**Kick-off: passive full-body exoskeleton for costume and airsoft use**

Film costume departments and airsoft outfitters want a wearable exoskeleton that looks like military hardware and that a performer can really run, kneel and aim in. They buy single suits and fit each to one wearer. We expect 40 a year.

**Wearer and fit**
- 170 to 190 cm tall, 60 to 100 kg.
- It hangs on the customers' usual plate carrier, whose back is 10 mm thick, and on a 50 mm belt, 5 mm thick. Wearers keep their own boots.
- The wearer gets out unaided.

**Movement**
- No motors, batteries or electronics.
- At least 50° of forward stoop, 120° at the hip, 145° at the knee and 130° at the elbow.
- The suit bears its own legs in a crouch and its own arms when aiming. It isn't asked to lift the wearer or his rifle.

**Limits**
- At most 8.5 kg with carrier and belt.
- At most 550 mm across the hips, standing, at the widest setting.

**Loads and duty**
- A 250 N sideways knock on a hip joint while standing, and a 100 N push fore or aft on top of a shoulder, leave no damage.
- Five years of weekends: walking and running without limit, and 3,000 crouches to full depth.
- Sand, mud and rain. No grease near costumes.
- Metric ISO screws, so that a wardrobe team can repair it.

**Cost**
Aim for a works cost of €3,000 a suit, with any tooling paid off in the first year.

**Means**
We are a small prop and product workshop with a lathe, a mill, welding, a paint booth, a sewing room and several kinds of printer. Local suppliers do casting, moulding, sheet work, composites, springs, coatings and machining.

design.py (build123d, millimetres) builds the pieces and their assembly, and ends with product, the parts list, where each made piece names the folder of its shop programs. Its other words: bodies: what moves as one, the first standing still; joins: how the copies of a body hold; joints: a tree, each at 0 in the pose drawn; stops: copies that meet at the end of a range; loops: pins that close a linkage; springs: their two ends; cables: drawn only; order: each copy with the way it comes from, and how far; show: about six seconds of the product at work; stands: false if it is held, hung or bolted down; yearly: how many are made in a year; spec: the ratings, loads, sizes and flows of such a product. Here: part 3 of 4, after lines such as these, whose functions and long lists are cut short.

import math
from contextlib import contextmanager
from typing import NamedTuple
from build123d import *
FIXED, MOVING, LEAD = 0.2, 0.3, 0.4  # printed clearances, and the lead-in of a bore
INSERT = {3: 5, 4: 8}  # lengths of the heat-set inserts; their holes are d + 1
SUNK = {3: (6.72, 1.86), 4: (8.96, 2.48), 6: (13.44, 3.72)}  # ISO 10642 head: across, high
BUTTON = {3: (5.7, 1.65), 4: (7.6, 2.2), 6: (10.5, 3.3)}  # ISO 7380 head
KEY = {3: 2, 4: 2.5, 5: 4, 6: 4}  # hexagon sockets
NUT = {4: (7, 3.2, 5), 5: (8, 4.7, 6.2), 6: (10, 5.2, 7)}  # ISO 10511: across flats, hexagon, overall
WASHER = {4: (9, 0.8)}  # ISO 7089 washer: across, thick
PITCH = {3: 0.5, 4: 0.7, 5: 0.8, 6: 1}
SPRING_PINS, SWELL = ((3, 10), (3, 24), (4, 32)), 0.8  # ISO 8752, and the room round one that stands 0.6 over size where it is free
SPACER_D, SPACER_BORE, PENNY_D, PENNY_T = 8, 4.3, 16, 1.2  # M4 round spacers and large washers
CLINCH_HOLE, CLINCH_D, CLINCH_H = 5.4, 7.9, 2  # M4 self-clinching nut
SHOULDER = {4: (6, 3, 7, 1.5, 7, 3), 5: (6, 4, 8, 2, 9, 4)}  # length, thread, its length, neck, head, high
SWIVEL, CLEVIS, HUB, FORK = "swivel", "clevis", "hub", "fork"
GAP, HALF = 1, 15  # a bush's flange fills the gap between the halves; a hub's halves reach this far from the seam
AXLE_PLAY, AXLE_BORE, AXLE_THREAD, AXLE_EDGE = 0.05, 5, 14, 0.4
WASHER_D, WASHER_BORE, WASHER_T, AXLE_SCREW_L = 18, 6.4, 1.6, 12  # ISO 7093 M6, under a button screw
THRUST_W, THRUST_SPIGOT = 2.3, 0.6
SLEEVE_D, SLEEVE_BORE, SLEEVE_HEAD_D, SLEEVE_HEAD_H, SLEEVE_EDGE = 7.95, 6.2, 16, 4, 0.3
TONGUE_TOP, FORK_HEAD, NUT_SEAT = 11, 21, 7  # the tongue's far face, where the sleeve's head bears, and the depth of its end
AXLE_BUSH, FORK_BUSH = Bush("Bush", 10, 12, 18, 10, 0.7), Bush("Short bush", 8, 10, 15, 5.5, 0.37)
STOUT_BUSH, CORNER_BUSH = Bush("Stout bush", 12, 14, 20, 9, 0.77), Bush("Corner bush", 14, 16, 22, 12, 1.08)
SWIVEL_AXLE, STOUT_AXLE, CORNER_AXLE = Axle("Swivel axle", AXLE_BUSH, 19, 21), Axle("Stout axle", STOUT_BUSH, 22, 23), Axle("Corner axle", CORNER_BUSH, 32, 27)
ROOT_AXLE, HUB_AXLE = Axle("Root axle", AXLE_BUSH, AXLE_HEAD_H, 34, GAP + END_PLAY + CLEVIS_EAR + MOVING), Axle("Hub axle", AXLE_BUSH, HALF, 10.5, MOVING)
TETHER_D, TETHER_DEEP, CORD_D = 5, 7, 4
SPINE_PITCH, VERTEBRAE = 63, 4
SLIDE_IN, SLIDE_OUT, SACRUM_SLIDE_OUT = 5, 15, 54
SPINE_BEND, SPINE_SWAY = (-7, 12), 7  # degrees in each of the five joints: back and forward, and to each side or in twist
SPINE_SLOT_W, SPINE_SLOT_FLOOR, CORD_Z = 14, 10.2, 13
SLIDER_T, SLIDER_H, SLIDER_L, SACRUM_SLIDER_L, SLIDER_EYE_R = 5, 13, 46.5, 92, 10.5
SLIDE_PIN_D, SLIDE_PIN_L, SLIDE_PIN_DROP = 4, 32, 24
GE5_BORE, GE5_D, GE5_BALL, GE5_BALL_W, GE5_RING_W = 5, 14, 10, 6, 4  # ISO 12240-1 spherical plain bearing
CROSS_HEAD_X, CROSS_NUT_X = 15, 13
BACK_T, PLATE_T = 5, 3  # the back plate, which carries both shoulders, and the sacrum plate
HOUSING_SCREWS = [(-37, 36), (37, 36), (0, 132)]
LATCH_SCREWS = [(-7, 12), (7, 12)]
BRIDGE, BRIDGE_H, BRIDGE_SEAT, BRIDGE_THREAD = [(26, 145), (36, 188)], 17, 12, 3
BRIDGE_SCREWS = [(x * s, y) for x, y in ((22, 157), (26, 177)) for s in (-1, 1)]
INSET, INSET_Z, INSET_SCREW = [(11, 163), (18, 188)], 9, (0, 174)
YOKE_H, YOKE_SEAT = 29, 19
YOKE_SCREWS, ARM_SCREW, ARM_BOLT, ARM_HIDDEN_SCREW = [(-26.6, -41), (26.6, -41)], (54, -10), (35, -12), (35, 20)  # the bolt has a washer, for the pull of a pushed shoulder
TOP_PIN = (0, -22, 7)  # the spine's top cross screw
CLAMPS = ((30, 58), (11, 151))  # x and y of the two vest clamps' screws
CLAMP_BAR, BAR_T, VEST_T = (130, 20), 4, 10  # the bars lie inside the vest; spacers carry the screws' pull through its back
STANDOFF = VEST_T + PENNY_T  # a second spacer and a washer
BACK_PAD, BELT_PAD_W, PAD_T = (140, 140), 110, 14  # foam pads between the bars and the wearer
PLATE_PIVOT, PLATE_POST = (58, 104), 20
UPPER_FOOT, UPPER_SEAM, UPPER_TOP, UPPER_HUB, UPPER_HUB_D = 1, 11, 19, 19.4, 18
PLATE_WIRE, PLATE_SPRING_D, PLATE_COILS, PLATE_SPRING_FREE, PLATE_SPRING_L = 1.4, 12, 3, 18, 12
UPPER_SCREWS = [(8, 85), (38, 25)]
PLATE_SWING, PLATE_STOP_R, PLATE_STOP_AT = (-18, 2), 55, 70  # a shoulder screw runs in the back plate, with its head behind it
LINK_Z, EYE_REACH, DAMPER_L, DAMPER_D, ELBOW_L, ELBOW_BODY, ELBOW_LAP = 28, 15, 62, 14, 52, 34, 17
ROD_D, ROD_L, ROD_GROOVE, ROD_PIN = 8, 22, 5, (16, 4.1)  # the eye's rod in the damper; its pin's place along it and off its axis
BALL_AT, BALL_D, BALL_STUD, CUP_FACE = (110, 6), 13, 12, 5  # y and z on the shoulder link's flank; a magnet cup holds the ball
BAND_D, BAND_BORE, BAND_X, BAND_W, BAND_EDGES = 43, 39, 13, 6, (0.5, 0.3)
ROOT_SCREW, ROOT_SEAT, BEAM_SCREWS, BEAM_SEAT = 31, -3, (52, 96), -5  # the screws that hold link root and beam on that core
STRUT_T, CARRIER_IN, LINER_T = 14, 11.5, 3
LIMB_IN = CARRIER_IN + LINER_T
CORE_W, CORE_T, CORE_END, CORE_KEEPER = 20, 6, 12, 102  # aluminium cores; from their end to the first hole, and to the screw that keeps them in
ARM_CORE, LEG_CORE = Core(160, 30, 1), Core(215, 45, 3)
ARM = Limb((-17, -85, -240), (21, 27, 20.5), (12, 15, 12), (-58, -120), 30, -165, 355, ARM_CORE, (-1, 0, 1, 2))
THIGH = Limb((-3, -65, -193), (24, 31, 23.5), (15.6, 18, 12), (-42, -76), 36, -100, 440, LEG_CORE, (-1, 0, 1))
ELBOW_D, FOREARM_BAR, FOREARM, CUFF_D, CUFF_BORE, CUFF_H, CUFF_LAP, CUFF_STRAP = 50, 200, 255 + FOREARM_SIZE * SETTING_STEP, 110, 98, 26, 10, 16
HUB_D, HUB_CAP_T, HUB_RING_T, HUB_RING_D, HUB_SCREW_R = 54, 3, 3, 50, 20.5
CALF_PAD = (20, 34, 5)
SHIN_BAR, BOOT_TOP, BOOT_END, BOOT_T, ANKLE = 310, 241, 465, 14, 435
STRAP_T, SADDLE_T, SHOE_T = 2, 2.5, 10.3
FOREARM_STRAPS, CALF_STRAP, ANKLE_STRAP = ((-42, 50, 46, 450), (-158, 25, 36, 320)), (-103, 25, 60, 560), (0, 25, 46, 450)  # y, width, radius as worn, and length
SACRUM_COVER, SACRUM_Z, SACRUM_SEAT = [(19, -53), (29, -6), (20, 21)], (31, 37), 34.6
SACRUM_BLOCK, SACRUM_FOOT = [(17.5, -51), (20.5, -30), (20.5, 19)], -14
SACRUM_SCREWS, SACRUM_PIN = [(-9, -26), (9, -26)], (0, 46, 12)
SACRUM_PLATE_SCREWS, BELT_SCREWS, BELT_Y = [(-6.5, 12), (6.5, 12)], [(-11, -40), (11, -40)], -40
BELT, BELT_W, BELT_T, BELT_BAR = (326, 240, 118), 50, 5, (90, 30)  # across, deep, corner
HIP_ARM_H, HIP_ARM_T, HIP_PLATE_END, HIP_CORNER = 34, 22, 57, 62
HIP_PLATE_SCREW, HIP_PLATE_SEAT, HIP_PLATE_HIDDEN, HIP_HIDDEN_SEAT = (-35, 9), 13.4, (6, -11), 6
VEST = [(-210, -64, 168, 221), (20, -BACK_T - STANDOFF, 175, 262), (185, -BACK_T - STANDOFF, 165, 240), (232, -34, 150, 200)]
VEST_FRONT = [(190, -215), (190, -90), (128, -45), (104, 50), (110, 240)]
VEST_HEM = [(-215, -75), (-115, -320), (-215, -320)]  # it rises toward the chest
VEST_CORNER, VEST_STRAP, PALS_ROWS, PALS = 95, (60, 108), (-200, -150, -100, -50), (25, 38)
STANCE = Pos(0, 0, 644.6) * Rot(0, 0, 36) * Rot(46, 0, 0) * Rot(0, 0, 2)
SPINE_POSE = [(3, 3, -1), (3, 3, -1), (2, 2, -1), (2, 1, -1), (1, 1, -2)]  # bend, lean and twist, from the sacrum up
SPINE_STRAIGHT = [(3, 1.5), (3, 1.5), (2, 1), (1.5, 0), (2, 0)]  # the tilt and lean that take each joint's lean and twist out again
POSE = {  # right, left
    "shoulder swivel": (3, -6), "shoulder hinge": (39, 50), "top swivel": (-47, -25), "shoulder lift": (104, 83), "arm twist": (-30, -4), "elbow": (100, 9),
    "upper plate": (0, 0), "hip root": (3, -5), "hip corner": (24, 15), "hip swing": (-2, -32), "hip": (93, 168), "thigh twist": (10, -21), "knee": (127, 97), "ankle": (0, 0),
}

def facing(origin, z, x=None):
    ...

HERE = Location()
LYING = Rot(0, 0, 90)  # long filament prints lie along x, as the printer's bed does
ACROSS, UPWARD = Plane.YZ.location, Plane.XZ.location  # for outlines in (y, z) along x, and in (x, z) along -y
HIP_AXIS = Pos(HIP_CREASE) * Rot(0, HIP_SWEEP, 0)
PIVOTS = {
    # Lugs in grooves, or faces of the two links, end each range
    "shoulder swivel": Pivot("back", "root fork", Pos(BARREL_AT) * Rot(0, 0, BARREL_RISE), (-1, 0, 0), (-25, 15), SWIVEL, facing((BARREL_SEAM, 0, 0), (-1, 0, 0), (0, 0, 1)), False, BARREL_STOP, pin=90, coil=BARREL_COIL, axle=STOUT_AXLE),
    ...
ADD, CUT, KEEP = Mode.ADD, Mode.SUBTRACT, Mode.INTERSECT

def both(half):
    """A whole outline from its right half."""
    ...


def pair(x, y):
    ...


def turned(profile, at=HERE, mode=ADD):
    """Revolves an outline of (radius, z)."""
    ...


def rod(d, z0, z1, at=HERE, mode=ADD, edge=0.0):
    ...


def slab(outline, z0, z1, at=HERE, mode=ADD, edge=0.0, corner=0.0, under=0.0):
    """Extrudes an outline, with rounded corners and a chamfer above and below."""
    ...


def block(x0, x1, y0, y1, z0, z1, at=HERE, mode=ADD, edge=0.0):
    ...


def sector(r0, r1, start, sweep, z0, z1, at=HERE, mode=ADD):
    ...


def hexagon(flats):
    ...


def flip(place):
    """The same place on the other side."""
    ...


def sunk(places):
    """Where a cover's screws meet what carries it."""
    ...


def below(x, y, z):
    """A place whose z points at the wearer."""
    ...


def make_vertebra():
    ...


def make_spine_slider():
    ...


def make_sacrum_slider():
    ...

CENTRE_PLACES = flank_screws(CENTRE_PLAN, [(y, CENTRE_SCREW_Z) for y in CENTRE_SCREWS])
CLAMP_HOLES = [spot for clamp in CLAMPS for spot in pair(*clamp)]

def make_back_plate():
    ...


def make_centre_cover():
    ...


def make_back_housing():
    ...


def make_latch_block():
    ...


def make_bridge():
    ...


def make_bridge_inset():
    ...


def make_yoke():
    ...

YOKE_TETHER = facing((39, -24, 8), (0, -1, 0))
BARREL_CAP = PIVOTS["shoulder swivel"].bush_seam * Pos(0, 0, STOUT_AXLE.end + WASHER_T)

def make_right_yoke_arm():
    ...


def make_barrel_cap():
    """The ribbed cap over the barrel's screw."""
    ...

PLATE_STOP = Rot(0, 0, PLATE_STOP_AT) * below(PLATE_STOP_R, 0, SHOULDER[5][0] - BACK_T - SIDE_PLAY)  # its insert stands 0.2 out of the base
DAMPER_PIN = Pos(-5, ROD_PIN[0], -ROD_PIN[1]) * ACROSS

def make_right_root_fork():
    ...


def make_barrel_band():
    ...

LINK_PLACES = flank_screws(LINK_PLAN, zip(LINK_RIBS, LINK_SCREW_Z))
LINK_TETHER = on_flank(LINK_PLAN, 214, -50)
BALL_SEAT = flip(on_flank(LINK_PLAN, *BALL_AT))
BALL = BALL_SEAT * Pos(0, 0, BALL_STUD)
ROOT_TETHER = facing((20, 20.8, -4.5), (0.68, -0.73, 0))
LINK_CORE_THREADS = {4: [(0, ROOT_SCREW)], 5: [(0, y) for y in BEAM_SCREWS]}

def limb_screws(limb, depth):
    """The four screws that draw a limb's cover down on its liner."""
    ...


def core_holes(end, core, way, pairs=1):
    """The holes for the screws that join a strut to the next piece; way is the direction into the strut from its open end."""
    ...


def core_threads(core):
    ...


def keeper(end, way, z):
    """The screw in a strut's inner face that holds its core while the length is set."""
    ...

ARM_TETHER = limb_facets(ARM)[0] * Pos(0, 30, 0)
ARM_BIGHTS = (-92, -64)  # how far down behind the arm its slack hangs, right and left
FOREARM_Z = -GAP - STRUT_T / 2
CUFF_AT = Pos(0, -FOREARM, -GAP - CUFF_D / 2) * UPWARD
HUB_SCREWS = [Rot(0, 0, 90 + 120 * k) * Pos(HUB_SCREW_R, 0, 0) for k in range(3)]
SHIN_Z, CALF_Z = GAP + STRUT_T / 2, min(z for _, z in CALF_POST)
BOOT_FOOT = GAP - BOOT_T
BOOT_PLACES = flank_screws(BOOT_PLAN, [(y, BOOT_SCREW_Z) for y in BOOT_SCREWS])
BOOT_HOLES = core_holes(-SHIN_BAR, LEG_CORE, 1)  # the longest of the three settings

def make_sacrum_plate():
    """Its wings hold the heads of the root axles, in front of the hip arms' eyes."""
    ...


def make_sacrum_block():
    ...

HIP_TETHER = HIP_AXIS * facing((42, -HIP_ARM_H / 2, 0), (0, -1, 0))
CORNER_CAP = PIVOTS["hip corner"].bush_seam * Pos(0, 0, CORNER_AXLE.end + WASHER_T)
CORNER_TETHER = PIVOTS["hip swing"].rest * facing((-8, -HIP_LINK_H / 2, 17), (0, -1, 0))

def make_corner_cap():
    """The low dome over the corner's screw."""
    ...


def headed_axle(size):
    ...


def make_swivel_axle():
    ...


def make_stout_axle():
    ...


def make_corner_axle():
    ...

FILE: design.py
def make_root_axle():
    return headed_axle(ROOT_AXLE)


def make_fork_sleeve():
    r, rim, hole, top = SLEEVE_D / 2, SLEEVE_HEAD_D / 2, SLEEVE_BORE / 2, FORK_HEAD + SLEEVE_HEAD_H
    sink = SUNK[6][0] / 2
    with BuildPart() as part:
        turned([(hole, -NUT_SEAT), (r - SLEEVE_EDGE, -NUT_SEAT), (r, SLEEVE_EDGE - NUT_SEAT), (r, FORK_HEAD), (rim, FORK_HEAD), (rim, top - SLEEVE_EDGE), (rim - SLEEVE_EDGE, top), (sink, top), (hole, top - sink + hole)])
    return part.part


def make_hub_thrust_ring():
    return ring(HUB_D, HUB_D - 2 * THRUST_W, 0, GAP)


def make_elbow_thrust_ring():
    return ring(ELBOW_D, ELBOW_D - 2 * THRUST_W, 0, GAP)


def spring_wound(name, side):
    """Degrees of coil, radius and pitch of a spring as it sits."""
    pivot, angle = PIVOTS[name], POSE[name][side]
    wrap = pivot.wrap(angle) - 2 * pivot.slack(angle)
    return wrap, pivot.coil_radius(angle), pivot.coil.high * 360 / wrap


def spring_path(name, side):
    """The wire from the tip of the leg in the axle's half to the other tip, as a right-hand spring."""
    coil, (wrap, r, pitch) = PIVOTS[name].coil, spring_wound(name, side)
    arcs = math.ceil(wrap / 360)
    helix = [Pos(0, 0, coil.foot + coil.high * k / arcs) * Rot(0, 0, wrap * k / arcs) * Edge.make_helix(pitch, coil.high / arcs, r) for k in range(arcs)]
    lower, upper = (Edge.make_line((r, 0, z), (r, y, z)) for y, z in ((-coil.leg, coil.foot), (coil.leg, coil.foot + coil.high)))
    return [lower, *helix, Rot(0, 0, wrap) * upper]


def spring_hand(name, side):
    return PIVOTS[name].hand * (-1 if side else 1)


def torsion_spring(name, side):
    path, wire = Wire(spring_path(name, side)), PIVOTS[name].coil.wire
    with BuildPart() as part:
        with BuildSketch(Plane(path @ 0, x_dir=(0, 0, 1), z_dir=path % 0)):
            Rectangle(wire, wire)
        sweep(path=path, is_frenet=True)
    return part.part if spring_hand(name, side) > 0 else mirror(part.part, Plane.XZ)


def make_right_shoulder_spring():
    return torsion_spring("shoulder swivel", 0)


def make_left_shoulder_spring():
    return torsion_spring("shoulder swivel", 1)


def make_right_hip_spring():
    return torsion_spring("hip", 0)


def make_left_hip_spring():
    return torsion_spring("hip", 1)


def make_right_knee_spring():
    return torsion_spring("knee", 0)


def make_left_knee_spring():
    return torsion_spring("knee", 1)


def make_plate_spring():
    return ring(PLATE_SPRING_D, PLATE_SPRING_D - 2 * PLATE_WIRE, 0, PLATE_SPRING_L)


# ================================================================ bought parts
def screw(head, d, length):
    r, tip = d / 2, 0.1 * d
    across, high = head[d]
    if head is SUNK:
        top, outline = 0, [(r, -high), (across / 2, 0)]
    elif head is BUTTON:
        top, outline = high, [(r, 0), (across / 2, 0), (across / 2, 0.15 * high), (0.42 * across, 0.55 * high), (0.22 * across, high)]
    else:
        top, outline = high, [(r, 0), (across / 2, 0), (across / 2, 0.9 * high), (across / 2 - 0.1 * high, high)]
    with BuildPart() as part:
        turned([(0, -length), (r - tip, -length), (r, tip - length), *outline, (0, top)])
        slab(hexagon(KEY[d]), top - 0.6 * high, top + 1, mode=CUT)
    return part.part


def locknut(d):
    flats, body, high = NUT[d]
    with BuildPart() as part:
        slab(hexagon(flats), 0, body)
        turned([(0, body), (0.47 * flats, body), (0.4 * flats, high), (0, high)])
        rod(d, 0, high, mode=CUT)
    return part.part


def ring(outer, inner, z0, z1):
    with BuildPart() as part:
        turned([(inner / 2, z0), (outer / 2, z0), (outer / 2, z1), (inner / 2, z1)])
    return part.part


def spring_pin(d, length):
    with BuildPart() as part:
        rod(d, 0, length, edge=0.1 * d)
        rod(0.6 * d, 0, length, mode=CUT)
    return part.part


def bush(size):
    a, b, c, length = size.bore / 2, size.outside / 2, size.flange / 2, size.length
    with BuildPart() as part:
        turned([(a, GAP), (c, GAP), (c, 0), (b, 0), (b, GAP + 0.8 - length), (b - 0.4, GAP - length), (a, GAP - length)])
    return part.part


def shoulder_screw(d):
    length, m, thread, neck, head, high = SHOULDER[d]
    with BuildPart() as part:
        turned([(0, -thread), (0.4 * m, -thread), (m / 2, 0.1 * m - thread), (m / 2, -neck), (0.38 * m, -neck), (0.38 * m, 0), (d / 2, 0), (d / 2, length), (head / 2, length), (head / 2, length + high - 0.4), (head / 2 - 0.4, length + high), (0, length + high)])
        slab(hexagon(d / 2), length + high / 2, length + high + 1, mode=CUT)
    return part.part


def make_clinch_nut():
    with BuildPart() as part:
        turned([(2, -0.9), (CLINCH_HOLE / 2, -0.9), (CLINCH_HOLE / 2, 0), (CLINCH_D / 2, 0), (CLINCH_D / 2, CLINCH_H), (2, CLINCH_H)])
    return part.part


def make_bearing_ring():
    with BuildPart() as part:
        rod(GE5_D, -GE5_RING_W / 2, GE5_RING_W / 2, edge=0.3)
        Sphere(GE5_BALL / 2 + 0.03, mode=CUT)
    return part.part


def make_bearing_ball():
    with BuildPart() as part:
        Sphere(GE5_BALL / 2)
        rod(GE5_D, -GE5_BALL_W / 2, GE5_BALL_W / 2, mode=KEEP)
        rod(GE5_BORE, -5, 5, mode=CUT)
    return part.part


CUP_L, LINK_THREAD = ELBOW_L - ELBOW_BODY, 7


def make_magnet_cup():
    with BuildPart() as part:
        turned([(0, CUP_FACE), (4.6, CUP_FACE), (6, CUP_FACE + 3), (6, CUP_L), (2, CUP_L), (2, CUP_L + LINK_THREAD), (0, CUP_L + LINK_THREAD)], UPWARD)
        Sphere(BALL_D / 2 + 0.03, mode=CUT)
    return part.part


def make_ball_stud():
    with BuildPart() as part:
        Sphere(BALL_D / 2)
        rod(4, -BALL_STUD - LINK_THREAD, 0)
        slab(hexagon(7), -BALL_STUD, 2 - BALL_STUD)
    return part.part


def make_calf_pad():
    w, h, thick = CALF_PAD
    with BuildPart() as part:
        slab(both([(w / 2, -h / 2), (w / 2, h / 2)]), 0, thick, edge=1.5, corner=3)
    return part.part


def strap(width, radius, length, flat=17):
    """A cinch strap as it lies round the limb, flat where the strut holds it."""
    outer = radius + STRAP_T
    centre = -math.sqrt(outer**2 - flat**2)
    tail = round(math.degrees(length / outer)) - 360
    with BuildPart() as part:
        with BuildSketch(Plane.XZ):
            with Locations((0, centre)):
                Circle(outer)
            Rectangle(200, 100, align=(Align.CENTER, Align.MIN), mode=CUT)
            offset(amount=-STRAP_T, mode=CUT)
        extrude(amount=width / 2, both=True)
        sector(outer - 0.5, outer + STRAP_T, -50 - tail, tail, -width / 2, width / 2, Pos(0, 0, centre) * UPWARD)  # the tail, laid back on itself
    return part.part


def make_belt():
    across, deep, corner = BELT
    with BuildPart() as part:
        with BuildSketch(Plane.XZ):
            with Locations((0, -deep / 2)):
                RectangleRounded(across, deep, corner)
                RectangleRounded(across - 2 * BELT_T, deep - 2 * BELT_T, corner - BELT_T, mode=CUT)
        extrude(amount=BELT_W / 2, both=True)
        block(-39, 39, -28.5, 28.5, -deep - 7, BELT_T - deep, edge=2.5)  # the buckle
        block(-0.5, 0.5, -30, 30, -deep - 8, -deep - 4, mode=CUT)
        for x, _ in BELT_SCREWS:
            rod(SPACER_D + FIXED, -8, 1, Pos(x, 0), CUT)
    return part.part


def make_belt_pad():
    across, deep, corner = BELT
    with BuildPart() as part:
        with BuildSketch(Plane.XZ):
            with Locations((0, -deep / 2)):
                RectangleRounded(across - 2 * BELT_T, deep - 2 * BELT_T, corner - BELT_T)
        extrude(amount=BELT_W / 2, both=True)
        block(-BELT_PAD_W / 2, BELT_PAD_W / 2, -BELT_W / 2, BELT_W / 2, -BELT_T - PAD_T, 0, mode=KEEP, edge=3)
        block(-BELT_BAR[0] / 2, BELT_BAR[0] / 2, -BELT_BAR[1] / 2, BELT_BAR[1] / 2, -BELT_T - BAR_T, 0, mode=CUT)  # where the bar beds into it
    return part.part


def make_back_pad():
    (w, h), (bar_w, bar_h), apart = BACK_PAD, CLAMP_BAR, CLAMPS[1][1] - CLAMPS[0][1]
    with BuildPart() as part:
        slab(both([(w / 2, -h / 2), (w / 2, h / 2)]), 0, PAD_T, edge=3, corner=10)
        for y in (-apart / 2, apart / 2):  # where the bars bed into it
            block(-bar_w / 2, bar_w / 2, y - bar_h / 2, y + bar_h / 2, 0, BAR_T, mode=CUT)
    return part.part


def vest_body(inset, rows=VEST):
    with BuildPart() as body:
        for y, back, half, deep in rows:
            with BuildSketch(Plane.XZ.offset(-y)):
                with Locations((0, back - deep / 2)):
                    RectangleRounded(2 * (half - inset), deep - 2 * inset, VEST_CORNER - inset)
        loft(ruled=True)
    return body.part


def make_vest():
    low, high = VEST[:2]
    top, back, _, deep = VEST[-1]
    between = lambda y: tuple(a + (b - a) * (y - low[0]) / (high[0] - low[0]) for a, b in zip(low, high))
    with BuildPart() as part:
        add(vest_body(0))
        for y in PALS_ROWS:  # PALS webbing: 25 mm tape, 25 mm gaps, stitched every 38 mm
            with BuildPart(mode=Mode.PRIVATE) as row:
                add(vest_body(-2, [between(y), between(y + PALS[0])]))
                with GridLocations(PALS[1], 1, 8, 1):
                    Box(1.5, 600, 700, mode=CUT)
            add(row.part)
        add(vest_body(VEST_T), mode=CUT)
        slab(both(VEST_FRONT), -400, 10, mode=KEEP)
        slab(VEST_HEM, -200, 200, ACROSS, CUT)
        slab(both([(VEST_STRAP[0], top + 1), (VEST_STRAP[0] - 15, 150)]), -400, -140, mode=CUT)
        with BuildSketch(Plane.YZ.offset(VEST_STRAP[0])) as arch:
            with Locations((top - 6, back - deep / 2)):
                Ellipse(52, deep / 2 - 1)
                Ellipse(52 - VEST_T, deep / 2 - 1 - VEST_T, mode=CUT)
                Rectangle(200, 400, align=(Align.MAX, Align.CENTER), mode=CUT)
        mirror(extrude(amount=VEST_STRAP[1] - VEST_STRAP[0]), Plane.YZ)
        for x, y in CLAMP_HOLES:
            rod(SPACER_D + FIXED, -30, 0, Pos(x, y), CUT)
    return part.part


SIDES = ("Right", "Left")
FRAMES, JOINTS, LOOPS, STOPS, SPRINGS, CABLES, JOINS = {"pelvis": STANCE}, [], [], [], [], [], []
TRUNK = ("pelvis", "back")
PLANTED = [f"left {name}" for name in ("knee", "thigh twist", "hip", "hip swing", "hip corner", "hip root")]  # from the shin, whose boot stays on the ground, up to the pelvis


def body_of(link, side):
    return link if side is None or link in TRUNK else f"{SIDES[side].lower()} {link}"


def placed(link, place, side=None):
    return FRAMES[body_of(link, side)] * (flip(place) if side else place)


def point(place):
    return [round(v, 3) for v in place.position]


def direction(place, way, side=None):
    x, y, z = way
    return [round(v, 6) for v in (place * Pos(-x if side else x, y, z)).position - place.position]


def joint(name, kind, on, moves, place, axis, side=None, **more):
    axis = direction(place, [-v for v in axis] if side else axis, side)
    if body_of(name, side) in PLANTED:
        on, moves, axis = moves, on, [-v for v in axis]
    JOINTS.append({"name": body_of(name, side), "type": kind, "on": body_of(on, side), "moves": body_of(moves, side), "at": point(place), "axis": axis, **more})


def slide_range(k):
    return [-SLIDE_IN, SLIDE_OUT if k else SACRUM_SLIDE_OUT]


RAISED = {"left shoulder lift": -55}
AFTER = {
    **dict.fromkeys(("left shoulder hinge", "left top swivel", "left elbow", "left hip root", "left thigh twist", "left knee"), RAISED),
    **dict.fromkeys(("right arm twist", "right hip corner"), {"right elbow": -85}),
    "right shoulder lift": {"right elbow": -85, "right top swivel": -30},
    "right top swivel": {"right elbow": -85, "right shoulder lift": -50},
    "left shoulder lift": {"left top swivel": -50},
    "left hip": {**RAISED, "left hip swing": 15},
    "left hip swing": {**RAISED, "left hip": -80},
}

SPINE = ["pelvis", *[f"vertebra {k + 1}" for k in range(VERTEBRAE)], "back"]
for k, (bend, lean, twist) in enumerate(SPINE_POSE):
    slider = f"slider {k + 1}"
    FRAMES[slider] = FRAMES[SPINE[k]] * (Pos(0, SPINE_PITCH, 0) if k else Pos(SACRUM_PIN))
    upper = FRAMES[slider] * Rot(-bend, 0, 0) * Rot(0, 0, lean) * Rot(0, twist, 0)
    FRAMES[SPINE[k + 1]] = upper if k < VERTEBRAE else upper * Pos(TOP_PIN).inverse()
    joint(f"spine slide {k + 1}", "slide", SPINE[k], slider, FRAMES[slider], (0, 1, 0), range=slide_range(k), holds_by="load")
    ranges = {"turn": [a - bend for a in SPINE_BEND], **{way: [a - SPINE_SWAY, a + SPINE_SWAY] for way, a in zip(("tilt", "lean"), SPINE_STRAIGHT[k])}}
    joint(f"spine {k + 1}", "ball", slider, SPINE[k + 1], upper, (-1, 0, 0), range=ranges, holds_by="load", after=RAISED)


def side_links(ball):
    """The damper's eye, the damper and the elbow link on the back, reaching for the ball."""
    post = Pos(*PLATE_PIVOT, LINK_Z)
    seen = ball - post.position
    span, reach = math.hypot(seen.X, seen.Y), math.sqrt(ELBOW_L**2 - seen.Z**2)
    fold = math.acos((DAMPER_L**2 + span**2 - reach**2) / (2 * DAMPER_L * span))
    eye = post * Rot(0, 0, math.degrees(math.atan2(-seen.X, seen.Y) - fold))
    damper = eye * Pos(0, EYE_REACH, 0) * Rot(0, math.degrees(math.atan2(seen.Z, span * math.sin(fold))), 0)
    elbow = damper * Pos(0, DAMPER_L - EYE_REACH, 0)
    seen = (elbow.inverse() * Pos(ball)).position
    return eye, damper, elbow * Rot(0, 0, math.degrees(math.atan2(-seen.X, seen.Y)))


for side in (0, 1):
    for name, pivot in PIVOTS.items():
        angle = POSE[name][side]
        FRAMES[body_of(pivot.moves, side)] = place = placed(pivot.on, pivot.rest * pivot.turn(angle), side)
        joint(name, "hinge", pivot.on, pivot.moves, place, pivot.axis, side, range=[a - angle for a in pivot.limits], holds_by="load")
        if body_of(name, side) in AFTER:
            JOINTS[-1]["after"] = AFTER[body_of(name, side)]
    ball = BALL
    for name in ("shoulder hinge", "shoulder swivel"):
        ball = PIVOTS[name].rest * PIVOTS[name].turn(POSE[name][side]) * ball
    for on, moves, place, axis in zip(("back", "damper eye", "damper"), ("damper eye", "damper", "elbow link"), side_links(ball.position), ((0, 0, 1), (0, 1, 0), (0, 0, 1))):
        FRAMES[body_of(moves, side)] = placed("back", place, side)
        joint(moves, "hinge", on, moves, FRAMES[body_of(moves, side)], axis, side)
    ball = placed("back", ball, side)
    # The links reach the ball over the whole range of both root joints; the magnet lets go only if they snag on something.
    LOOPS.append({"between": [body_of("shoulder link", side), body_of("elbow link", side)], "type": "ball", "at": point(ball), "axis": direction(ball, (0, 0, 1))})


# ================================================================ every copy, in the order of assembly
COPIES, BODIES, ORDER = {}, {body: [] for body in ("left shin", *FRAMES)}, []
bench = [ORDER]  # the step lists that are open: the suit, and what is being built aside
OUT, IN, UP, DOWN = (0, 0, 1), (0, 0, -1), (0, 1, 0), (0, -1, 0)
HANG = (LYING.inverse(), LYING)  # a lying print on the right limb, and on the left

def copy_of(piece, link, place, side):
    piece = piece.format(SIDES[side or 0])
    COPIES.setdefault(piece, []).append(placed(link, place, side))
    BODIES[body_of(link, side)].append(f"{piece}-{len(COPIES[piece])}")
    return BODIES[body_of(link, side)][-1]


def step(names, place, way, travel, side):
    move = {"path": [direction(place, leg, side) for leg in way]} if isinstance(way, list) else {"from": direction(place, way, side), "travel": travel}
    bench[-1].append({"put": names, **(move if bench[-1] else {})})


def put(piece, link, place=HERE, side=None, way=OUT, travel=40, join=None, **how):
    """Adds a copy and its step; way is where it comes from, in its own axes, or a list of moves."""
    name = copy_of(piece, link, place, side)
    step([name], placed(link, place, side), way, travel, side)
    if how:
        bench[-1][-1] = {"put": [name], **how}
    if join:
        JOINS.append([name, *join])
    return name


@contextmanager
def aside(name, link, place=HERE, side=None, way=OUT, travel=40):
    """What is put inside this block is built on the bench, then fitted as one."""
    name = body_of(name, side)
    bench.append([])
    yield
    ORDER.append({"group": name, "steps": bench.pop()})
    step([f"@{name}"], placed(link, place, side), way, travel, side)


def set_inserts(host, d, link, places, side=None):
    for place in places:
        put(f"Insert M{d}", link, place, side, travel=12, join=(host, "press"))


def drive(piece, link, places, side=None):
    return [put(piece, link, place, side, travel=int(piece.rpartition("x")[2]) + 8) for place in places]


def bush_link(pivot):
    return pivot.moves if pivot.bush_moves else pivot.on


def axle_link(pivot):
    return pivot.on if pivot.bush_moves else pivot.moves


def press_bush(host, name, side, window=False):
    """Presses a pivot's bushes in; window: the second comes in through the side of a hollow link."""
    pivot = PIVOTS[name]
    (size, top), link = (FORK_BUSH, TONGUE_TOP) if pivot.kind == FORK else (pivot.axle.bush, pivot.axle.top), bush_link(pivot)
    put(size.name, link, pivot.bush_seam * below(0, 0, GAP), side, travel=14, join=(host, "press"))
    if pivot.kind != HUB:
        way = [(0, 0, size.length), (-30, 0, 0)] if window else OUT
        put(size.name, link, pivot.bush_seam * Pos(0, 0, top), side, way, 35, (host, "press"))


def seat_nut(name, side):
    pivot = PIVOTS[name]
    put("Locknut M6", axle_link(pivot), pivot.axle_seam * below(0, 0, -NUT_SEAT), side, travel=14)


def seat_axle(host, name, side, thrust="Hub thrust ring"):
    pivot = PIVOTS[name]
    link, at = axle_link(pivot), pivot.axle_seam
    if pivot.kind == HUB:
        put(pivot.axle.name, link, at, side, IN, 30)
        put(thrust, link, at, side, travel=15)
    else:
        axle = put(pivot.axle.name, link, at * Rot(0, 0, pivot.pin), side, travel=pivot.axle.seat + 13)
        JOINS.append([put("Spring pin 3x24", link, pivot.cross_pin, side, travel=40, join=(host, "press")), axle, "press"])


def seat_spring(name, piece, side):
    pivot = PIVOTS[name]
    seat = pivot.axle_seam * Rot(0, 0, pivot.leg + pivot.hand * pivot.slack(POSE[name][side]) + 180 * side)
    copy = put(piece, axle_link(pivot), seat, side, travel=30)
    wire, hand = spring_path(name, side), spring_hand(name, side)
    tips = [point(COPIES[piece.format(SIDES[side])][-1] * Pos(p.X, hand * p.Y, p.Z)) for p in (wire[0] @ 1, wire[-1] @ 1)]
    SPRINGS.append({"copy": copy, "from": [body_of(axle_link(pivot), side), tips[0]], "to": [body_of(bush_link(pivot), side), tips[1]]})


def close_pivot(name, side, halves, window=False):
    """Puts a fork's sleeve or an axle's washer on, and its screw; window: they come in through the side of a hollow link."""
    pivot = PIVOTS[name]
    link, at = axle_link(pivot), pivot.axle_seam
    if pivot.kind == FORK:
        put("Fork sleeve", link, at, side, travel=45)
        put("Sunk screw M6x40", link, at * Pos(0, 0, FORK_HEAD + SLEEVE_HEAD_H), side, travel=50)
    else:
        end, way = pivot.axle.end, OUT
        if pivot.kind == CLEVIS:
            put(pivot.axle.name, link, at, side, IN, end + 5)
        if window:
            way = [(0, 0, AXLE_SCREW_L + 0.5), tuple(Vector(-30, 0, 0).rotate(Axis.Z, pivot.hand * POSE[name][side]))]
        put("Axle washer", link, at * Pos(0, 0, end), side, way, 25)
        put(f"Button screw M6x{AXLE_SCREW_L}", link, at * Pos(0, 0, end + WASHER_T), side, way, 25)
    STOPS.extend({"joint": body_of(name, side), "at": a - POSE[name][side], "between": list(halves)} for a in pivot.limits)


def spine_joint(k, lower):
    """Puts a slider with its bearing into the neck below, and pins it."""
    slider, upper = f"slider {k + 1}", SPINE[k + 1]
    pin = Pos(TOP_PIN) if upper == "back" else HERE
    with aside(slider, slider, way=UP, travel=SLIDER_L if k else SACRUM_SLIDER_L):
        host = put("Spine slider" if k else "Sacrum slider", slider, Rot(0, 90, 0))
        names = [copy_of("Bearing ring", slider, ACROSS, None), copy_of("Bearing ball", upper, pin * ACROSS, None)]
        step(names, FRAMES[slider], (1, 0, 0), 12, None)
        JOINS.append([names[0], host, "glue"])  # retaining compound
    neck = Pos(0, SPINE_PITCH, 0) if k else Pos(SACRUM_PIN)
    stop = put("Spring pin 4x32", SPINE[k], neck * Pos(-SLIDE_PIN_L / 2, -SLIDE_PIN_DROP, 0) * ACROSS, travel=70, join=(lower, "press"))
    STOPS.extend({"joint": f"spine slide {k + 1}", "at": end, "between": [host, stop]} for end in slide_range(k))
    top = put("Yoke" if upper == "back" else "Vertebra", upper, way=UP, travel=45)
    STOPS.append({"joint": f"spine {k + 1}.turn", "at": SPINE_BEND[1] - SPINE_POSE[k][0], "between": [top, host]})
    put("Locknut M5", upper, pin * ACROSS * below(0, 0, -CROSS_NUT_X), travel=35)
    put("Cap screw M5x35", upper, pin * Pos(CROSS_HEAD_X, 0, 0) * ACROSS, travel=65)
    return top


def build_pelvis():
    sacrum = put("Sacrum block", "pelvis")
    set_inserts(sacrum, 4, "pelvis", [Pos(x, y, SACRUM_Z[0]) for x, y in SACRUM_SCREWS] + [below(x, y, SACRUM_FOOT) for x, y in SACRUM_PLATE_SCREWS + BELT_SCREWS])
    put("Sacrum plate", "pelvis", Pos(0, 0, SACRUM_FOOT), way=IN)
    drive("Button screw M4x10", "pelvis", [below(x, y, SACRUM_FOOT - PLATE_T) for x, y in SACRUM_PLATE_SCREWS])
    return sacrum


def build_back():
    plate = put("Back plate", "back", way=IN)
    for x, y in CLAMP_HOLES:
        put("Clinch nut M4", "back", Pos(x, y), travel=10, join=(plate, "press"))
    for x, y in YOKE_SCREWS:
        bolt(x, y)
    forks = [build_shoulder_root(side) for side in (0, 1)]
    with aside("back housing", "back"):
        housing = put("Back housing", "back")
        set_inserts(housing, 4, "back", [below(x, y, 0) for x, y in HOUSING_SCREWS])
        set_inserts(housing, 3, "back", sunk(CENTRE_PLACES))
    with aside("latch block", "back", travel=45):
        set_inserts(put("Latch block", "back"), 4, "back", [below(x, y, 0) for x, y in LATCH_SCREWS])
    drive("Button screw M4x12", "back", [below(x, y, -BACK_T) for x, y in HOUSING_SCREWS + LATCH_SCREWS])
    put("Bridge", "back")
    drive("Cap screw M3x16", "back", [Pos(x, y, BRIDGE_SEAT) for x, y in BRIDGE_SCREWS])
    with aside("bridge inset", "back"):
        set_inserts(put("Bridge inset", "back"), 3, "back", [below(*INSET_SCREW, INSET_Z)])
    drive("Button screw M3x20", "back", [below(*INSET_SCREW, -BACK_T)])
    put("Centre cover", "back", travel=50)
    drive("Sunk screw M3x8", "back", CENTRE_PLACES)
    return plate, forks


def bolt(x, y, side=None):
    drive("Cap screw M4x30", "back", [Pos(x, y, YOKE_SEAT)], side)
    put("Locknut M4", "back", below(x, y, -BACK_T), side, travel=12)


def build_shoulder_root(side):
    hidden = [below(*ARM_HIDDEN_SCREW, 0)]
    with aside("shoulder root", "back", side=side, travel=50):
        fork = put("{} root fork", "root fork", side=side)
        seat_axle(fork, "shoulder swivel", side)
        seat_nut("shoulder hinge", side)
        put("Barrel band", "root fork", Pos(BAND_X, 0, 0) * ACROSS, side, IN, 35, (fork, "glue"))
        seat_spring("shoulder swivel", "{} shoulder spring", side)
        with aside("yoke arm", "back", PIVOTS["shoulder swivel"].bush_seam, side, travel=30):
            arm = put("{} yoke arm", "back", side=side)
            set_inserts(arm, 4, "back", hidden, side)
            press_bush(arm, "shoulder swivel", side)
        close_pivot("shoulder swivel", side, (arm, fork))
        put("Barrel cap", "back", BARREL_CAP, side, travel=20, join=(arm, "snap"))
    drive("Button screw M4x12", "back", [place * Pos(0, 0, BACK_T) for place in hidden], side)
    bolt(*ARM_SCREW, side)
    put("Head washer", "back", Pos(*ARM_BOLT, YOKE_SEAT - WASHER[4][1]), side, travel=15)
    bolt(*ARM_BOLT, side)
    return fork


def build_shoulder(side, fork):
    with aside("shoulder link", "shoulder link", side=side, way=UP, travel=40):
        beam = put("{} shoulder beam", "shoulder link", side=side)
        set_inserts(beam, 4, "shoulder link", sunk([BALL_SEAT]), side)
        set_inserts(beam, 3, "shoulder link", sunk(LINK_PLACES), side)
        press_bush(beam, "top swivel", side, window=True)
        with aside("top fork", "top fork", side=side, way=UP, travel=28):
            top = put("{} top fork", "top fork", side=side)
            seat_axle(top, "top swivel", side)
            seat_nut("shoulder lift", side)
        close_pivot("top swivel", side, (beam, top), window=True)
        with aside("link core", "shoulder link", side=side, travel=20):
            core = put("Link core", "shoulder link", side=side)
            put("Hinge bush", "shoulder link", side=side, travel=14, join=(core, "press"))
            root = put("Link root", "shoulder link", side=side, way=DOWN, travel=60)
            drive("Cap screw M4x12", "shoulder link", [below(0, ROOT_SCREW, ROOT_SEAT)], side)
        drive("Cap screw M5x16", "shoulder link", [below(0, y, BEAM_SEAT) for y in BEAM_SCREWS], side)
        put("{} shoulder cover", "shoulder link", side=side, travel=50)
        drive("Sunk screw M3x8", "shoulder link", LINK_PLACES, side)
    close_pivot("shoulder hinge", side, (fork, root))
    return top


def build_upper_plate(side, plate):
    pivot = Pos(PLATE_PIVOT)
    washer = put("Friction washer", "back", pivot, side)
    with aside("upper plate", "upper plate", side=side, way=[(0, 0, 1), (30, 30, 0), (0, 0, 40)]):
        with aside("plate lid", "upper plate", side=side):
            set_inserts(put("{} plate lid", "upper plate", side=side), 3, "upper plate", [below(x, y, UPPER_SEAM) for x, y in UPPER_SCREWS], side)
        base = put("{} plate base", "upper plate", side=side, way=IN)
        drive("Sunk screw M3x16", "upper plate", [below(x, y, UPPER_FOOT) for x, y in UPPER_SCREWS], side)
        set_inserts(base, 4, "upper plate", [PLATE_STOP], side)
    pin = put("Shoulder screw 5x6", "upper plate", PLATE_STOP, side, travel=20)
    name = body_of("upper plate", side)
    next(j for j in JOINTS if j["name"] == name)["holds_by"] = [washer, base]
    STOPS.extend({"joint": name, "at": a, "between": [pin, plate]} for a in PLATE_SWING)
    put("Plate post", "back", pivot, side, travel=25)
    drive("Button screw M4x12", "back", [below(*PLATE_PIVOT, -BACK_T)], side)
    foot, top = pivot * Pos(0, 0, PLATE_POST - PLATE_SPRING_L), pivot * Pos(0, 0, PLATE_POST)
    spring = put("Plate spring", "back", foot, side, travel=20)
    SPRINGS.append({"copy": spring, "from": [name, point(placed("back", foot, side))], "to": ["back", point(placed("back", top, side))]})
    put("Large washer", "back", top, side, travel=20)
    with aside("elbow link", "shoulder link", BALL_SEAT, side, [(0, 0, LINK_THREAD + 1), (40, 0, 0)]):
        link = put("{} elbow link", "elbow link", side=side)
        set_inserts(link, 3, "elbow link", [HERE], side)
        set_inserts(link, 4, "elbow link", [facing((0, ELBOW_BODY, 0), (0, 1, 0))], side)
        names = [copy_of("Magnet cup", "elbow link", Pos(0, ELBOW_L, 0), side), copy_of("Ball stud", "shoulder link", BALL, side)]
        step(names, placed("elbow link", HERE, side), UP, 15, side)
    with aside("damper", "back", side=side):
        damper = put("Damper", "damper", side=side)
        put("Damper eye", "damper eye", side=side, way=DOWN, travel=ROD_L + 5)
        put("Spring pin 3x10", "damper", DAMPER_PIN, side, travel=20, join=(damper, "press"))
    put("Shoulder screw 4x6", "elbow link", side=side, travel=20)
    put("Shoulder screw 5x6", "back", top * Pos(0, 0, PENNY_T), side, travel=25)


def slide_core(piece, core, link, end, way, z, side):
    put(piece, link, Pos(0, end, z) * Rot(0, 0, 90 - 90 * way), side, DOWN, core.length + 5)
    drive("Sunk screw M4x10", link, [keeper(end, way, z)], side)


def close_limb(name, limb, link, side):
    """The liner, the two screws that set the strut's length, and the cover."""
    put(f"{name} liner", link, HANG[side], side, way=IN, travel=15)
    drive("Sunk screw M4x20", link, [below(0, y, -LIMB_IN) for y in core_holes(limb.strut_top, limb.core, -1)], side)
    with aside(f"{name.lower()} cover", link, side=side):
        set_inserts(put(f"{name} cover", link, side=side), 3, link, limb_screws(limb, CARRIER_IN), side)
    drive("Sunk screw M3x8", link, limb_screws(limb, LIMB_IN), side)


def strap_on(piece, host, link, y, z, side):
    put(piece, link, Pos(0, y, z), side, join=(host, "tie"), in_place="threaded")


def build_arm(side, top):
    with aside("arm", "crank", side=side, way=OUT, travel=40):
        carrier = put("Arm carrier", "upper arm", side=side)
        press_bush(carrier, "arm twist", side, window=True)
        with aside("crank", "upper arm", side=side, way=UP, travel=28):
            crank = put("Crank", "crank", side=side)
            press_bush(crank, "shoulder lift", side)
            seat_axle(crank, "arm twist", side)
        close_pivot("arm twist", side, (crank, carrier), window=True)
        with aside("arm strut", "upper arm", side=side, way=DOWN, travel=90):
            strut = put("{} arm strut", "upper arm", side=side)
            slide_core("Arm core", ARM_CORE, "upper arm", ARM.strut_top, -1, 0, side)
            press_bush(strut, "elbow", side)
        close_limb("Arm", ARM, "upper arm", side)
        with aside("forearm", "forearm", side=side, way=IN, travel=15):
            forearm = put("Forearm strut", "forearm", side=side)
            slide_core("Arm core", ARM_CORE, "forearm", -FOREARM_BAR, 1, FOREARM_Z, side)
            seat_axle(forearm, "elbow", side, "Elbow thrust ring")
            cuff = put("Wrist cuff", "forearm", side=side, way=IN, travel=25)
            drive("Sunk screw M4x20", "forearm", [below(0, y, -HALF - CUFF_LAP) for y in core_holes(-FOREARM_BAR, ARM_CORE, 1)], side)
        close_pivot("elbow", side, (strut, forearm))
    close_pivot("shoulder lift", side, (top, crank))
    strap_on("Elbow strap", forearm, "forearm", FOREARM_STRAPS[0][0], -HALF, side)
    strap_on("Forearm strap", cuff, "forearm", FOREARM_STRAPS[1][0], -HALF - CUFF_LAP, side)
    put("Cuff strap", "forearm", CUFF_AT, side, in_place="wound")


def cap_hub(link, at, side):
    put("Hub cap", link, at * Pos(0, 0, HALF), side, travel=12)
    put("Hub ring", link, at * Pos(0, 0, HALF + HUB_CAP_T), side, travel=12)
    drive("Sunk screw M3x10", link, [at * place * Pos(0, 0, HALF + HUB_CAP_T + HUB_RING_T) for place in HUB_SCREWS], side)


def hub_inserts(host, link, at, side):
    set_inserts(host, 3, link, [at * place * Pos(0, 0, HALF) for place in HUB_SCREWS], side)


def build_hip(side, sacrum):
    with aside("hip frame", "hip arm", side=side, way=(1, 0, 0), travel=45):
        arm = put("{} hip arm", "hip arm", side=side)
        press_bush(arm, "hip root", side)
        seat_axle(arm, "hip corner", side)
        set_inserts(arm, 3, "hip arm", [HIP_AXIS * Pos(*HIP_PLATE_SCREW, HIP_ARM_T / 2)], side)
        with aside("hip link", "hip link", side=side, way=(1, 0, 0), travel=34):
            link = put("{} hip link", "hip link", side=side)
            press_bush(link, "hip swing", side)
            press_bush(link, "hip corner", side)
        close_pivot("hip corner", side, (arm, link))
        put("Corner cap", "hip link", CORNER_CAP, side, travel=20, join=(link, "snap"))
        with aside("hip plate", "hip arm", HIP_AXIS, side, travel=20):
            set_inserts(put("{} hip plate", "hip arm", HIP_AXIS, side), 3, "hip arm", [HIP_AXIS * below(*HIP_PLATE_HIDDEN, HIP_ARM_T / 2)], side)
        drive("Button screw M3x8", "hip arm", [HIP_AXIS * Pos(*HIP_PLATE_SCREW, HIP_PLATE_SEAT)], side)
        drive("Cap screw M3x12", "hip arm", [HIP_AXIS * below(*HIP_PLATE_HIDDEN, HIP_HIDDEN_SEAT)], side)
        with aside("hip block", "hip block", side=side, way=IN, travel=28):
            hub = put("{} hip block", "hip block", side=side)
            press_bush(hub, "hip", side)
            hub_inserts(hub, "hip block", PIVOTS["hip"].rest, side)
            seat_axle(hub, "hip swing", side)
        close_pivot("hip swing", side, (link, hub))
    close_pivot("hip root", side, (sacrum, arm))
    return hub


def build_leg(side, hub):
    with aside("leg", "hip rotor", side=side, way=IN, travel=20):
        carrier = put("Thigh carrier", "thigh", side=side)
        press_bush(carrier, "thigh twist", side, window=True)
        with aside("hip rotor", "thigh", side=side, way=UP, travel=28):
            rotor = put("{} hip rotor", "hip rotor", side=side)
            seat_axle(rotor, "hip", side)
            seat_axle(rotor, "thigh twist", side)
            seat_spring("hip", "{} hip spring", side)
        close_pivot("thigh twist", side, (rotor, carrier), window=True)
        with aside("thigh strut", "thigh", side=side, way=DOWN, travel=105):
            strut = put("{} thigh strut", "thigh", side=side)
            slide_core("Leg core", LEG_CORE, "thigh", THIGH.strut_top, -1, 0, side)
            seat_axle(strut, "knee", side)
            seat_spring("knee", "{} knee spring", side)
        close_limb("Thigh", THIGH, "thigh", side)
        with aside("shin", "shin", side=side, travel=25):
            shin = put("{} shin strut", "shin", side=side)
            slide_core("Leg core", LEG_CORE, "shin", -SHIN_BAR, 1, SHIN_Z, side)
            press_bush(shin, "knee", side)
            hub_inserts(shin, "shin", HERE, side)
            bracket = put("Boot bracket", "shin", side=side, way=IN, travel=20)
            drive("Sunk screw M4x25", "shin", [below(0, y, BOOT_FOOT) for y in BOOT_HOLES], side)
            set_inserts(bracket, 4, "shin", [below(0, -ANKLE, BOOT_FOOT)], side)
            set_inserts(bracket, 3, "shin", sunk(BOOT_PLACES), side)
            put("Boot cover", "shin", side=side, travel=20)
            drive("Sunk screw M3x8", "shin", BOOT_PLACES, side)
            shoe = put("Ankle shoe", "ankle", side=side, way=IN, travel=15)
            put("Shoulder screw 5x6", "shin", below(0, -ANKLE, BOOT_FOOT), side, travel=30)
            STOPS.extend({"joint": body_of("ankle", side), "at": a, "between": [shoe, bracket]} for a in PIVOTS["ankle"].limits)
        close_pivot("knee", side, (strut, shin))
        cap_hub("shin", HERE, side)
    close_pivot("hip", side, (hub, rotor))
    cap_hub("hip block", PIVOTS["hip"].rest, side)
    strap_on("Calf strap", shin, "shin", CALF_STRAP[0], CALF_Z, side)
    put("Calf pad", "shin", below(0, CALF_STRAP[0], CALF_Z - STRAP_T - MOVING - SADDLE_T), side, travel=10, join=(shin, "glue"))
    strap_on("Boot strap", shoe, "ankle", 0, -SHOE_T, side)


def build_harness():
    face = -BACK_T - STANDOFF
    for piece, z in (("Vest spacer", -BACK_T), ("Large washer", face + PENNY_T), ("Vest spacer", face)):
        for x, y in CLAMP_HOLES:
            put(piece, "back", below(x, y, z), travel=15)
    put("Vest", "back", in_place="opened")
    for piece, (x, y) in zip(("Lower clamp bar", "Upper clamp bar"), CLAMPS):
        clamp = put(piece, "back", below(0, y, face - VEST_T), travel=15)
        drive("Sunk screw M4x35", "back", [below(*spot, face - VEST_T - BAR_T) for spot in pair(x, y)])
    # Each pad holds on hook tape that is stuck to its bars, and peels off for the screws under it.
    put("Back pad", "back", below(0, (CLAMPS[0][1] + CLAMPS[1][1]) / 2, face - VEST_T), travel=15, join=(clamp, "glue"))
    face = SACRUM_FOOT - PLATE_T
    for x, y in BELT_SCREWS:
        put("Belt spacer", "pelvis", below(x, y, face), travel=15)
    put("Belt", "pelvis", Pos(0, BELT_Y, face), in_place="opened")
    clamp = put("Belt bar", "pelvis", below(0, BELT_Y, face - BELT_T), travel=15)
    drive("Sunk screw M4x20", "pelvis", [below(x, y, face - BELT_T - BAR_T) for x, y in BELT_SCREWS])
    put("Belt pad", "pelvis", Pos(0, BELT_Y, face), way=IN, travel=15, join=(clamp, "glue"))


def run_cord(d, finish, side, *spots):
    """Each spot is a link, a place on it, and the way that the cord runs there."""
    CABLES.append({"d": d, "finish": finish, "through": [[body_of(link, side), point(placed(link, at, side)), direction(placed(link, at, side), way, side)] for link, at, way in spots]})


def hang_cords():
    # No supply, boards or sensors: the six tethers and the spine's elastic cord carry no current.
    # Tethers are glued into their holes, or knotted under the arm's cover. Each has slack to spare at every pose, also with the widest crank
    deep = Pos(0, 0, -TETHER_DEEP)
    for side, bight in enumerate(ARM_BIGHTS):
        run_cord(TETHER_D, "black rubber", side, ("back", YOKE_TETHER * deep, OUT), ("back", YOKE_TETHER, OUT), ("back", Pos(44, -62, 8), (0.4, -1, 0)), ("back", Pos(84, -88, 8), (1, 0, 0)), ("shoulder link", ROOT_TETHER, IN), ("shoulder link", ROOT_TETHER * deep, IN))
        run_cord(TETHER_D, "black rubber", side, ("shoulder link", LINK_TETHER * deep, OUT), ("shoulder link", LINK_TETHER, OUT), ("upper arm", Pos(-42, bight, -5), OUT), ("upper arm", ARM_TETHER * Pos(-14, 0, 12), (1, 0, 0)), ("upper arm", ARM_TETHER, IN), ("upper arm", ARM_TETHER * deep, IN))
        run_cord(TETHER_D, "black rubber", side, ("hip arm", HIP_TETHER * deep, OUT), ("hip arm", HIP_TETHER, OUT), ("hip link", Pos(12, -62, -45), (0.6, 0, -1)), ("hip link", CORNER_TETHER, IN), ("hip link", CORNER_TETHER * deep, IN))
    middle = [(link, Pos(0, y, CORD_Z), UP) for link in SPINE[1:-1] for y in (2, SPINE_PITCH - 25)]
    run_cord(CORD_D, "grey rubber", None, ("pelvis", Pos(SACRUM_PIN) * Pos(0, -57, CORD_Z), UP), ("pelvis", Pos(SACRUM_PIN) * Pos(0, -25, CORD_Z), UP), *middle, ("back", Pos(TOP_PIN) * Pos(0, 16, CORD_Z), UP))


sacrum = top = build_pelvis()
for k in range(VERTEBRAE + 1):
    top = spine_joint(k, top)
back_plate, root_forks = build_back()
for side in (0, 1):
    fork = build_shoulder(side, root_forks[side])
    build_upper_plate(side, back_plate)
    build_leg(side, build_hip(side, sacrum))
    build_arm(side, fork)
put("Sacrum cover", "pelvis")
drive("Button screw M4x12", "pelvis", [Pos(x, y, SACRUM_SEAT) for x, y in SACRUM_SCREWS])
build_harness()
hang_cords()


def copies(piece, shape):
    return [place * shape for place in COPIES[piece]]


# ================================================================ pieces
TAN, DARK, BLACK = "#c4ad96 paint", "#3b3e41 plastic", "#1f2022 plastic"


def made(material, finish, *names, **more):
    return {name.format(side): {"folder": name.format(side).lower().replace(" ", "_"), "material": material, "finish": finish, **more} for name in names for side in SIDES}


def tapped(d, spots, z0, z1):
    return [{"male": False, "d": d, "pitch": PITCH[d], "from": [x, y, z1], "to": [x, y, z0]} for x, y in spots]


def axles(material, finish, *sizes):
    return {size.name: made(material, finish, size.name, threads=tapped(6, [(0, 0)], size.end - AXLE_THREAD, size.end))[size.name] for size in sizes}


def plain_bush(name, grams):
    return {"bought": f"{name}, plastic", "material": "filled pa6 with solid lubricant", "finish": "dark grey plastic", "grams": grams}


def male(d, z0, z1):
    return [{"male": True, "d": d, "pitch": PITCH[d], "from": [0, 0, z0], "to": [0, 0, z1]}]


def spacer(length, kind="plain", **more):
    return {"bought": f"aluminium round spacer M4 x {length}, {kind}, outside {SPACER_D}", "material": "aluminium", "finish": "aluminium", "grams": length / 10, **more}


def webbing(name, grams):
    return {"bought": name, "material": "fabric", "finish": "#1b1b1c fabric", "grams": grams}


def limb_strap(size, grams):
    _, width, _, length = size
    return webbing(f"hook-and-loop strap {width} x {length}", grams)


STANDARDS = {"Sunk screw": "ISO10642", "Button screw": "ISO7380", "Cap screw": "ISO4762", "Locknut": "ISO10511"}
BEARING = "spherical plain bearing GE5, 5 x 14 x 6, PTFE lined"
BALL_LINK = "magnetic ball joint, 13 mm steel ball, M4 studs, holds 18 N"
PIECES = {
    **made("ABS", TAN, "Bridge", "{} plate base", "{} plate lid", "Arm liner", "Thigh liner", "Boot cover", "Hub ring", "Sacrum cover"),
    **made("ABS", DARK, "Back housing", "Bridge inset"),
    **made("PA12", TAN, "Centre cover", "{} shoulder cover", "Arm cover", "Thigh cover", "{} hip plate"),
    **made("PA12", TAN, "Wrist cuff"),
    **made("PA12", DARK, "Vertebra", "Yoke", "{} yoke arm", "Latch block", "Damper eye", "Damper", "{} elbow link", "{} root fork", "Link root", "{} shoulder beam", "{} top fork", "Crank", "Sacrum block", "{} hip arm", "{} hip link", "Corner cap", "{} hip block"),
    **made("PA12", BLACK, "Arm carrier", "Thigh carrier", "{} arm strut", "Forearm strut", "{} thigh strut", "{} shin strut", "{} hip rotor", "Hub cap", "Barrel cap", "Boot bracket", "Ankle shoe"),
    **made("acetal (POM)", BLACK, "Hub thrust ring", "Elbow thrust ring"),
    **made("aluminium 5052-H32", "black anodised aluminium", "Sacrum plate", "Lower clamp bar", "Upper clamp bar", "Belt bar"),
    **made("aluminium 6061-T6", "black anodised aluminium", "Back plate", threads=tapped(BRIDGE_THREAD, BRIDGE_SCREWS, -BACK_T, 0)),
    **made("aluminium 6061-T6", "aluminium", "Arm core", threads=tapped(4, core_threads(ARM_CORE), -CORE_T / 2, CORE_T / 2)),
    **made("aluminium 6061-T6", "aluminium", "Leg core", threads=tapped(4, core_threads(LEG_CORE), -CORE_T / 2, CORE_T / 2)),
    **made("aluminium 6061-T6", "black anodised aluminium", "Link core", threads=[t for d, spots in LINK_CORE_THREADS.items() for t in tapped(d, spots, GAP, TONGUE_TOP)]),
    **made("aluminium 6061-T6", "aluminium", "Barrel band", "Spine slider", "Sacrum slider"),
    **made("stainless steel 303", "stainless steel", "Fork sleeve"),
    **axles("stainless steel 303", "stainless steel", ROOT_AXLE),
    **axles("aluminium 7075-T6", "grey anodised aluminium", SWIVEL_AXLE, STOUT_AXLE, CORNER_AXLE, HUB_AXLE),  # they stand out of one half, and 303 would yield before the nylon
    **made("stainless spring steel 301", "stainless steel", "{} shoulder spring", "{} hip spring", "{} knee spring"),
    **made("spring steel", "blackened steel", "Plate spring"),
    **{name: {"bought": f"{code} {name.split()[-1]}", "finish": "stainless steel"} for name in COPIES for kind, code in STANDARDS.items() if name.startswith(kind)},  # A2-70
    **{f"Insert M{d}": {"bought": f"INSERT M{d}x{length}"} for d, length in INSERT.items()},
    **{f"Shoulder screw {d}x{s[0]}": {"bought": f"shoulder screw {d} x {s[0]}, M{s[1]}, stainless", "material": "stainless steel 303", "finish": "stainless steel", "grams": grams, "threads": male(s[1], -s[3], -s[2])} for (d, s), grams in zip(SHOULDER.items(), (1.7, 3.4))},

    **{b.name: plain_bush(f"flanged plain bush {b.bore} x {b.outside} x {b.length}, flange {b.flange}", b.grams) for b in (AXLE_BUSH, FORK_BUSH, STOUT_BUSH, CORNER_BUSH)},
    "Hinge bush": plain_bush(f"plain sleeve bush {FORK_BUSH.bore} x {FORK_BUSH.outside} x {TONGUE_TOP - GAP}", 0.4),
    "Clinch nut M4": {"bought": "CLINCH M4"},
    **{f"Spring pin {d}x{length}": {"bought": f"slotted spring pin ISO 8752, {d} x {length}", "material": "spring steel", "finish": "blackened steel", "grams": round(0.004 * d * d * length, 1)} for d, length in SPRING_PINS},
    "Friction washer": {"bought": "rubber washer 8.4 x 18 x 1, NBR 70 Shore A", "material": "rubber", "finish": "black rubber", "grams": 0.25},
    "Large washer": {"bought": "large or penny washer M4, 16 x 1.2, stainless", "material": "stainless steel", "finish": "stainless steel", "grams": 1.76},
    "Head washer": {"bought": "plain washer ISO7089 M4, 9 x 0.8, stainless", "material": "stainless steel", "finish": "stainless steel", "grams": 0.31},
    "Axle washer": {"bought": "large or penny washer ISO7093 M6, 18 x 1.6, stainless", "material": "stainless steel", "finish": "stainless steel", "grams": 2.79},
    "Plate post": spacer(PLATE_POST, "threaded", threads=tapped(4, [(0, 0)], 0, PLATE_POST)),
    "Vest spacer": spacer(VEST_T),
    "Belt spacer": spacer(BELT_T),
    "Bearing ring": {"bought": BEARING, "material": "steel", "finish": "steel", "grams": 2.4},
    "Bearing ball": {"bought": BEARING, "material": "steel", "finish": "steel", "grams": 2},
    "Magnet cup": {"bought": BALL_LINK, "material": "steel", "finish": "blackened steel", "grams": 10, "threads": [{"male": True, "d": 4, "pitch": 0.7, "from": [0, -CUP_L, 0], "to": [0, -CUP_L - LINK_THREAD, 0]}]},
    "Ball stud": {"bought": BALL_LINK, "material": "steel", "finish": "chrome", "grams": 11, "threads": male(4, -BALL_STUD, -BALL_STUD - LINK_THREAD)},
    "Vest": webbing("plate carrier vest with PALS webbing, nylon", 850),
    "Belt": webbing("padded webbing belt 50 mm with side-release buckle", 150),
    "Back pad": webbing(f"padded mesh back panel {BACK_PAD[0]} x {BACK_PAD[1]} x {PAD_T}, with self-adhesive hook tape", 30),
    "Belt pad": webbing(f"padded mesh belt panel {BELT_PAD_W} x {BELT_W} x {PAD_T}, with self-adhesive hook tape", 9),
    "Calf pad": webbing("self-adhesive neoprene pad {} x {} x {}, cloth-faced".format(*CALF_PAD), 0.7),
    "Elbow strap": limb_strap(FOREARM_STRAPS[0], 21.5),
    "Forearm strap": limb_strap(FOREARM_STRAPS[1], 8),
    "Cuff strap": webbing("hook-and-loop strap 16 x 380", 6),
    "Calf strap": limb_strap(CALF_STRAP, 14),
    "Boot strap": limb_strap(ANKLE_STRAP, 11),
}

KNEELING = {"hip root": (8, -9), "hip corner": (18, 17), "hip swing": (-3, -17), "hip": (38, 123), "thigh twist": (25, -22), "knee": (108, 87), "ankle": (-10, -6)}
STANDING = {"hip root": (1, -2), "hip corner": (0, -2), "hip swing": (5, 4), "hip": (5, 11), "thigh twist": (0, 0), "knee": (10, 7), "ankle": (0, 4)}
STEPPING = {**STANDING, "hip": (55, 12), "knee": (70, 7), "ankle": (14, 8)}
AIMING = {"shoulder swivel": (5, 5), "shoulder hinge": (42, 42), "top swivel": (-35, -10), "shoulder lift": (70, 65), "arm twist": (-25, -20), "elbow": (110, 65)}
HANGING = {"shoulder swivel": (-8, -8), "shoulder hinge": (54, 54), "top swivel": (-72, -72), "shoulder lift": (132, 132), "arm twist": (-35, -35), "elbow": (10, 10)}
SWINGING = {**HANGING, "top swivel": (-122, -55), "shoulder lift": (138, 111), "arm twist": (6, -48), "elbow": (15, 40)}
STOOPING = {**STANDING, "hip": (22, 28), "knee": (14, 10)}
REACHING = {"shoulder swivel": (4, 4), "shoulder hinge": (50, 50), "top swivel": (-31, -31), "shoulder lift": (94, 94), "arm twist": (-58, -58), "elbow": (25, 25)}
STRETCH = 0.08  # of a slide's way out, for each degree that its joint bends


def posture(seconds, angles, bend=None):
    move = {body_of(name, side): angle - POSE[name][side] for name, sides in angles.items() for side, angle in enumerate(sides)}
    for k, (posed, _, _) in enumerate(SPINE_POSE, 1):
        turn, tilt, lean = (0, 0, 0) if bend is None else (bend - posed, *SPINE_STRAIGHT[k - 1])
        move |= {f"spine {k}.turn": turn, f"spine {k}.tilt": tilt, f"spine {k}.lean": lean, f"spine slide {k}": round(STRETCH * (bend or 0) * slide_range(k - 1)[1], 1)}
    return {"move": move, "seconds": seconds}


SHOW = [posture(1.1, KNEELING | AIMING, 0), posture(1.3, STANDING | HANGING, -1), posture(0.8, STEPPING | SWINGING, 1), posture(1.2, STOOPING | REACHING, 9), posture(1.2, KNEELING | AIMING, 0), posture(0.9, POSE)]

if __name__ == "__main__":
    assembly = Compound(children=[
        *copies("Sacrum block", make_sacrum_block()),  # Sacrum block
        *copies("Sacrum plate", make_sacrum_plate()),  # Sacrum plate
        *copies("Sacrum slider", make_sacrum_slider()),  # Sacrum slider
        *copies("Spine slider", make_spine_slider()),  # Spine slider
        *copies("Vertebra", make_vertebra()),  # Vertebra
        *copies("Yoke", make_yoke()),  # Yoke
        *copies("Back plate", make_back_plate()),  # Back plate
        *copies("Back housing", make_back_housing()),  # Back housing
        *copies("Latch block", make_latch_block()),  # Latch block
        *copies("Bridge", make_bridge()),  # Bridge
        *copies("Bridge inset", make_bridge_inset()),  # Bridge inset
        *copies("Centre cover", make_centre_cover()),  # Centre cover
        *copies("Right root fork", make_right_root_fork()),  # Right root fork
        *copies("Barrel band", make_barrel_band()),  # Barrel band
        *copies("Right shoulder spring", make_right_shoulder_spring()),  # Right shoulder spring
        *copies("Right yoke arm", make_right_yoke_arm()),  # Right yoke arm
        *copies("Swivel axle", make_swivel_axle()),  # Swivel axle
        *copies("Stout axle", make_stout_axle()),  # Stout axle
        *copies("Corner axle", make_corner_axle()),  # Corner axle
        *copies("Root axle", make_root_axle()),  # Root axle
        *copies("Barrel cap", make_barrel_cap()),  # Barrel cap
        *copies("Corner cap", make_corner_cap()),  # Corner cap
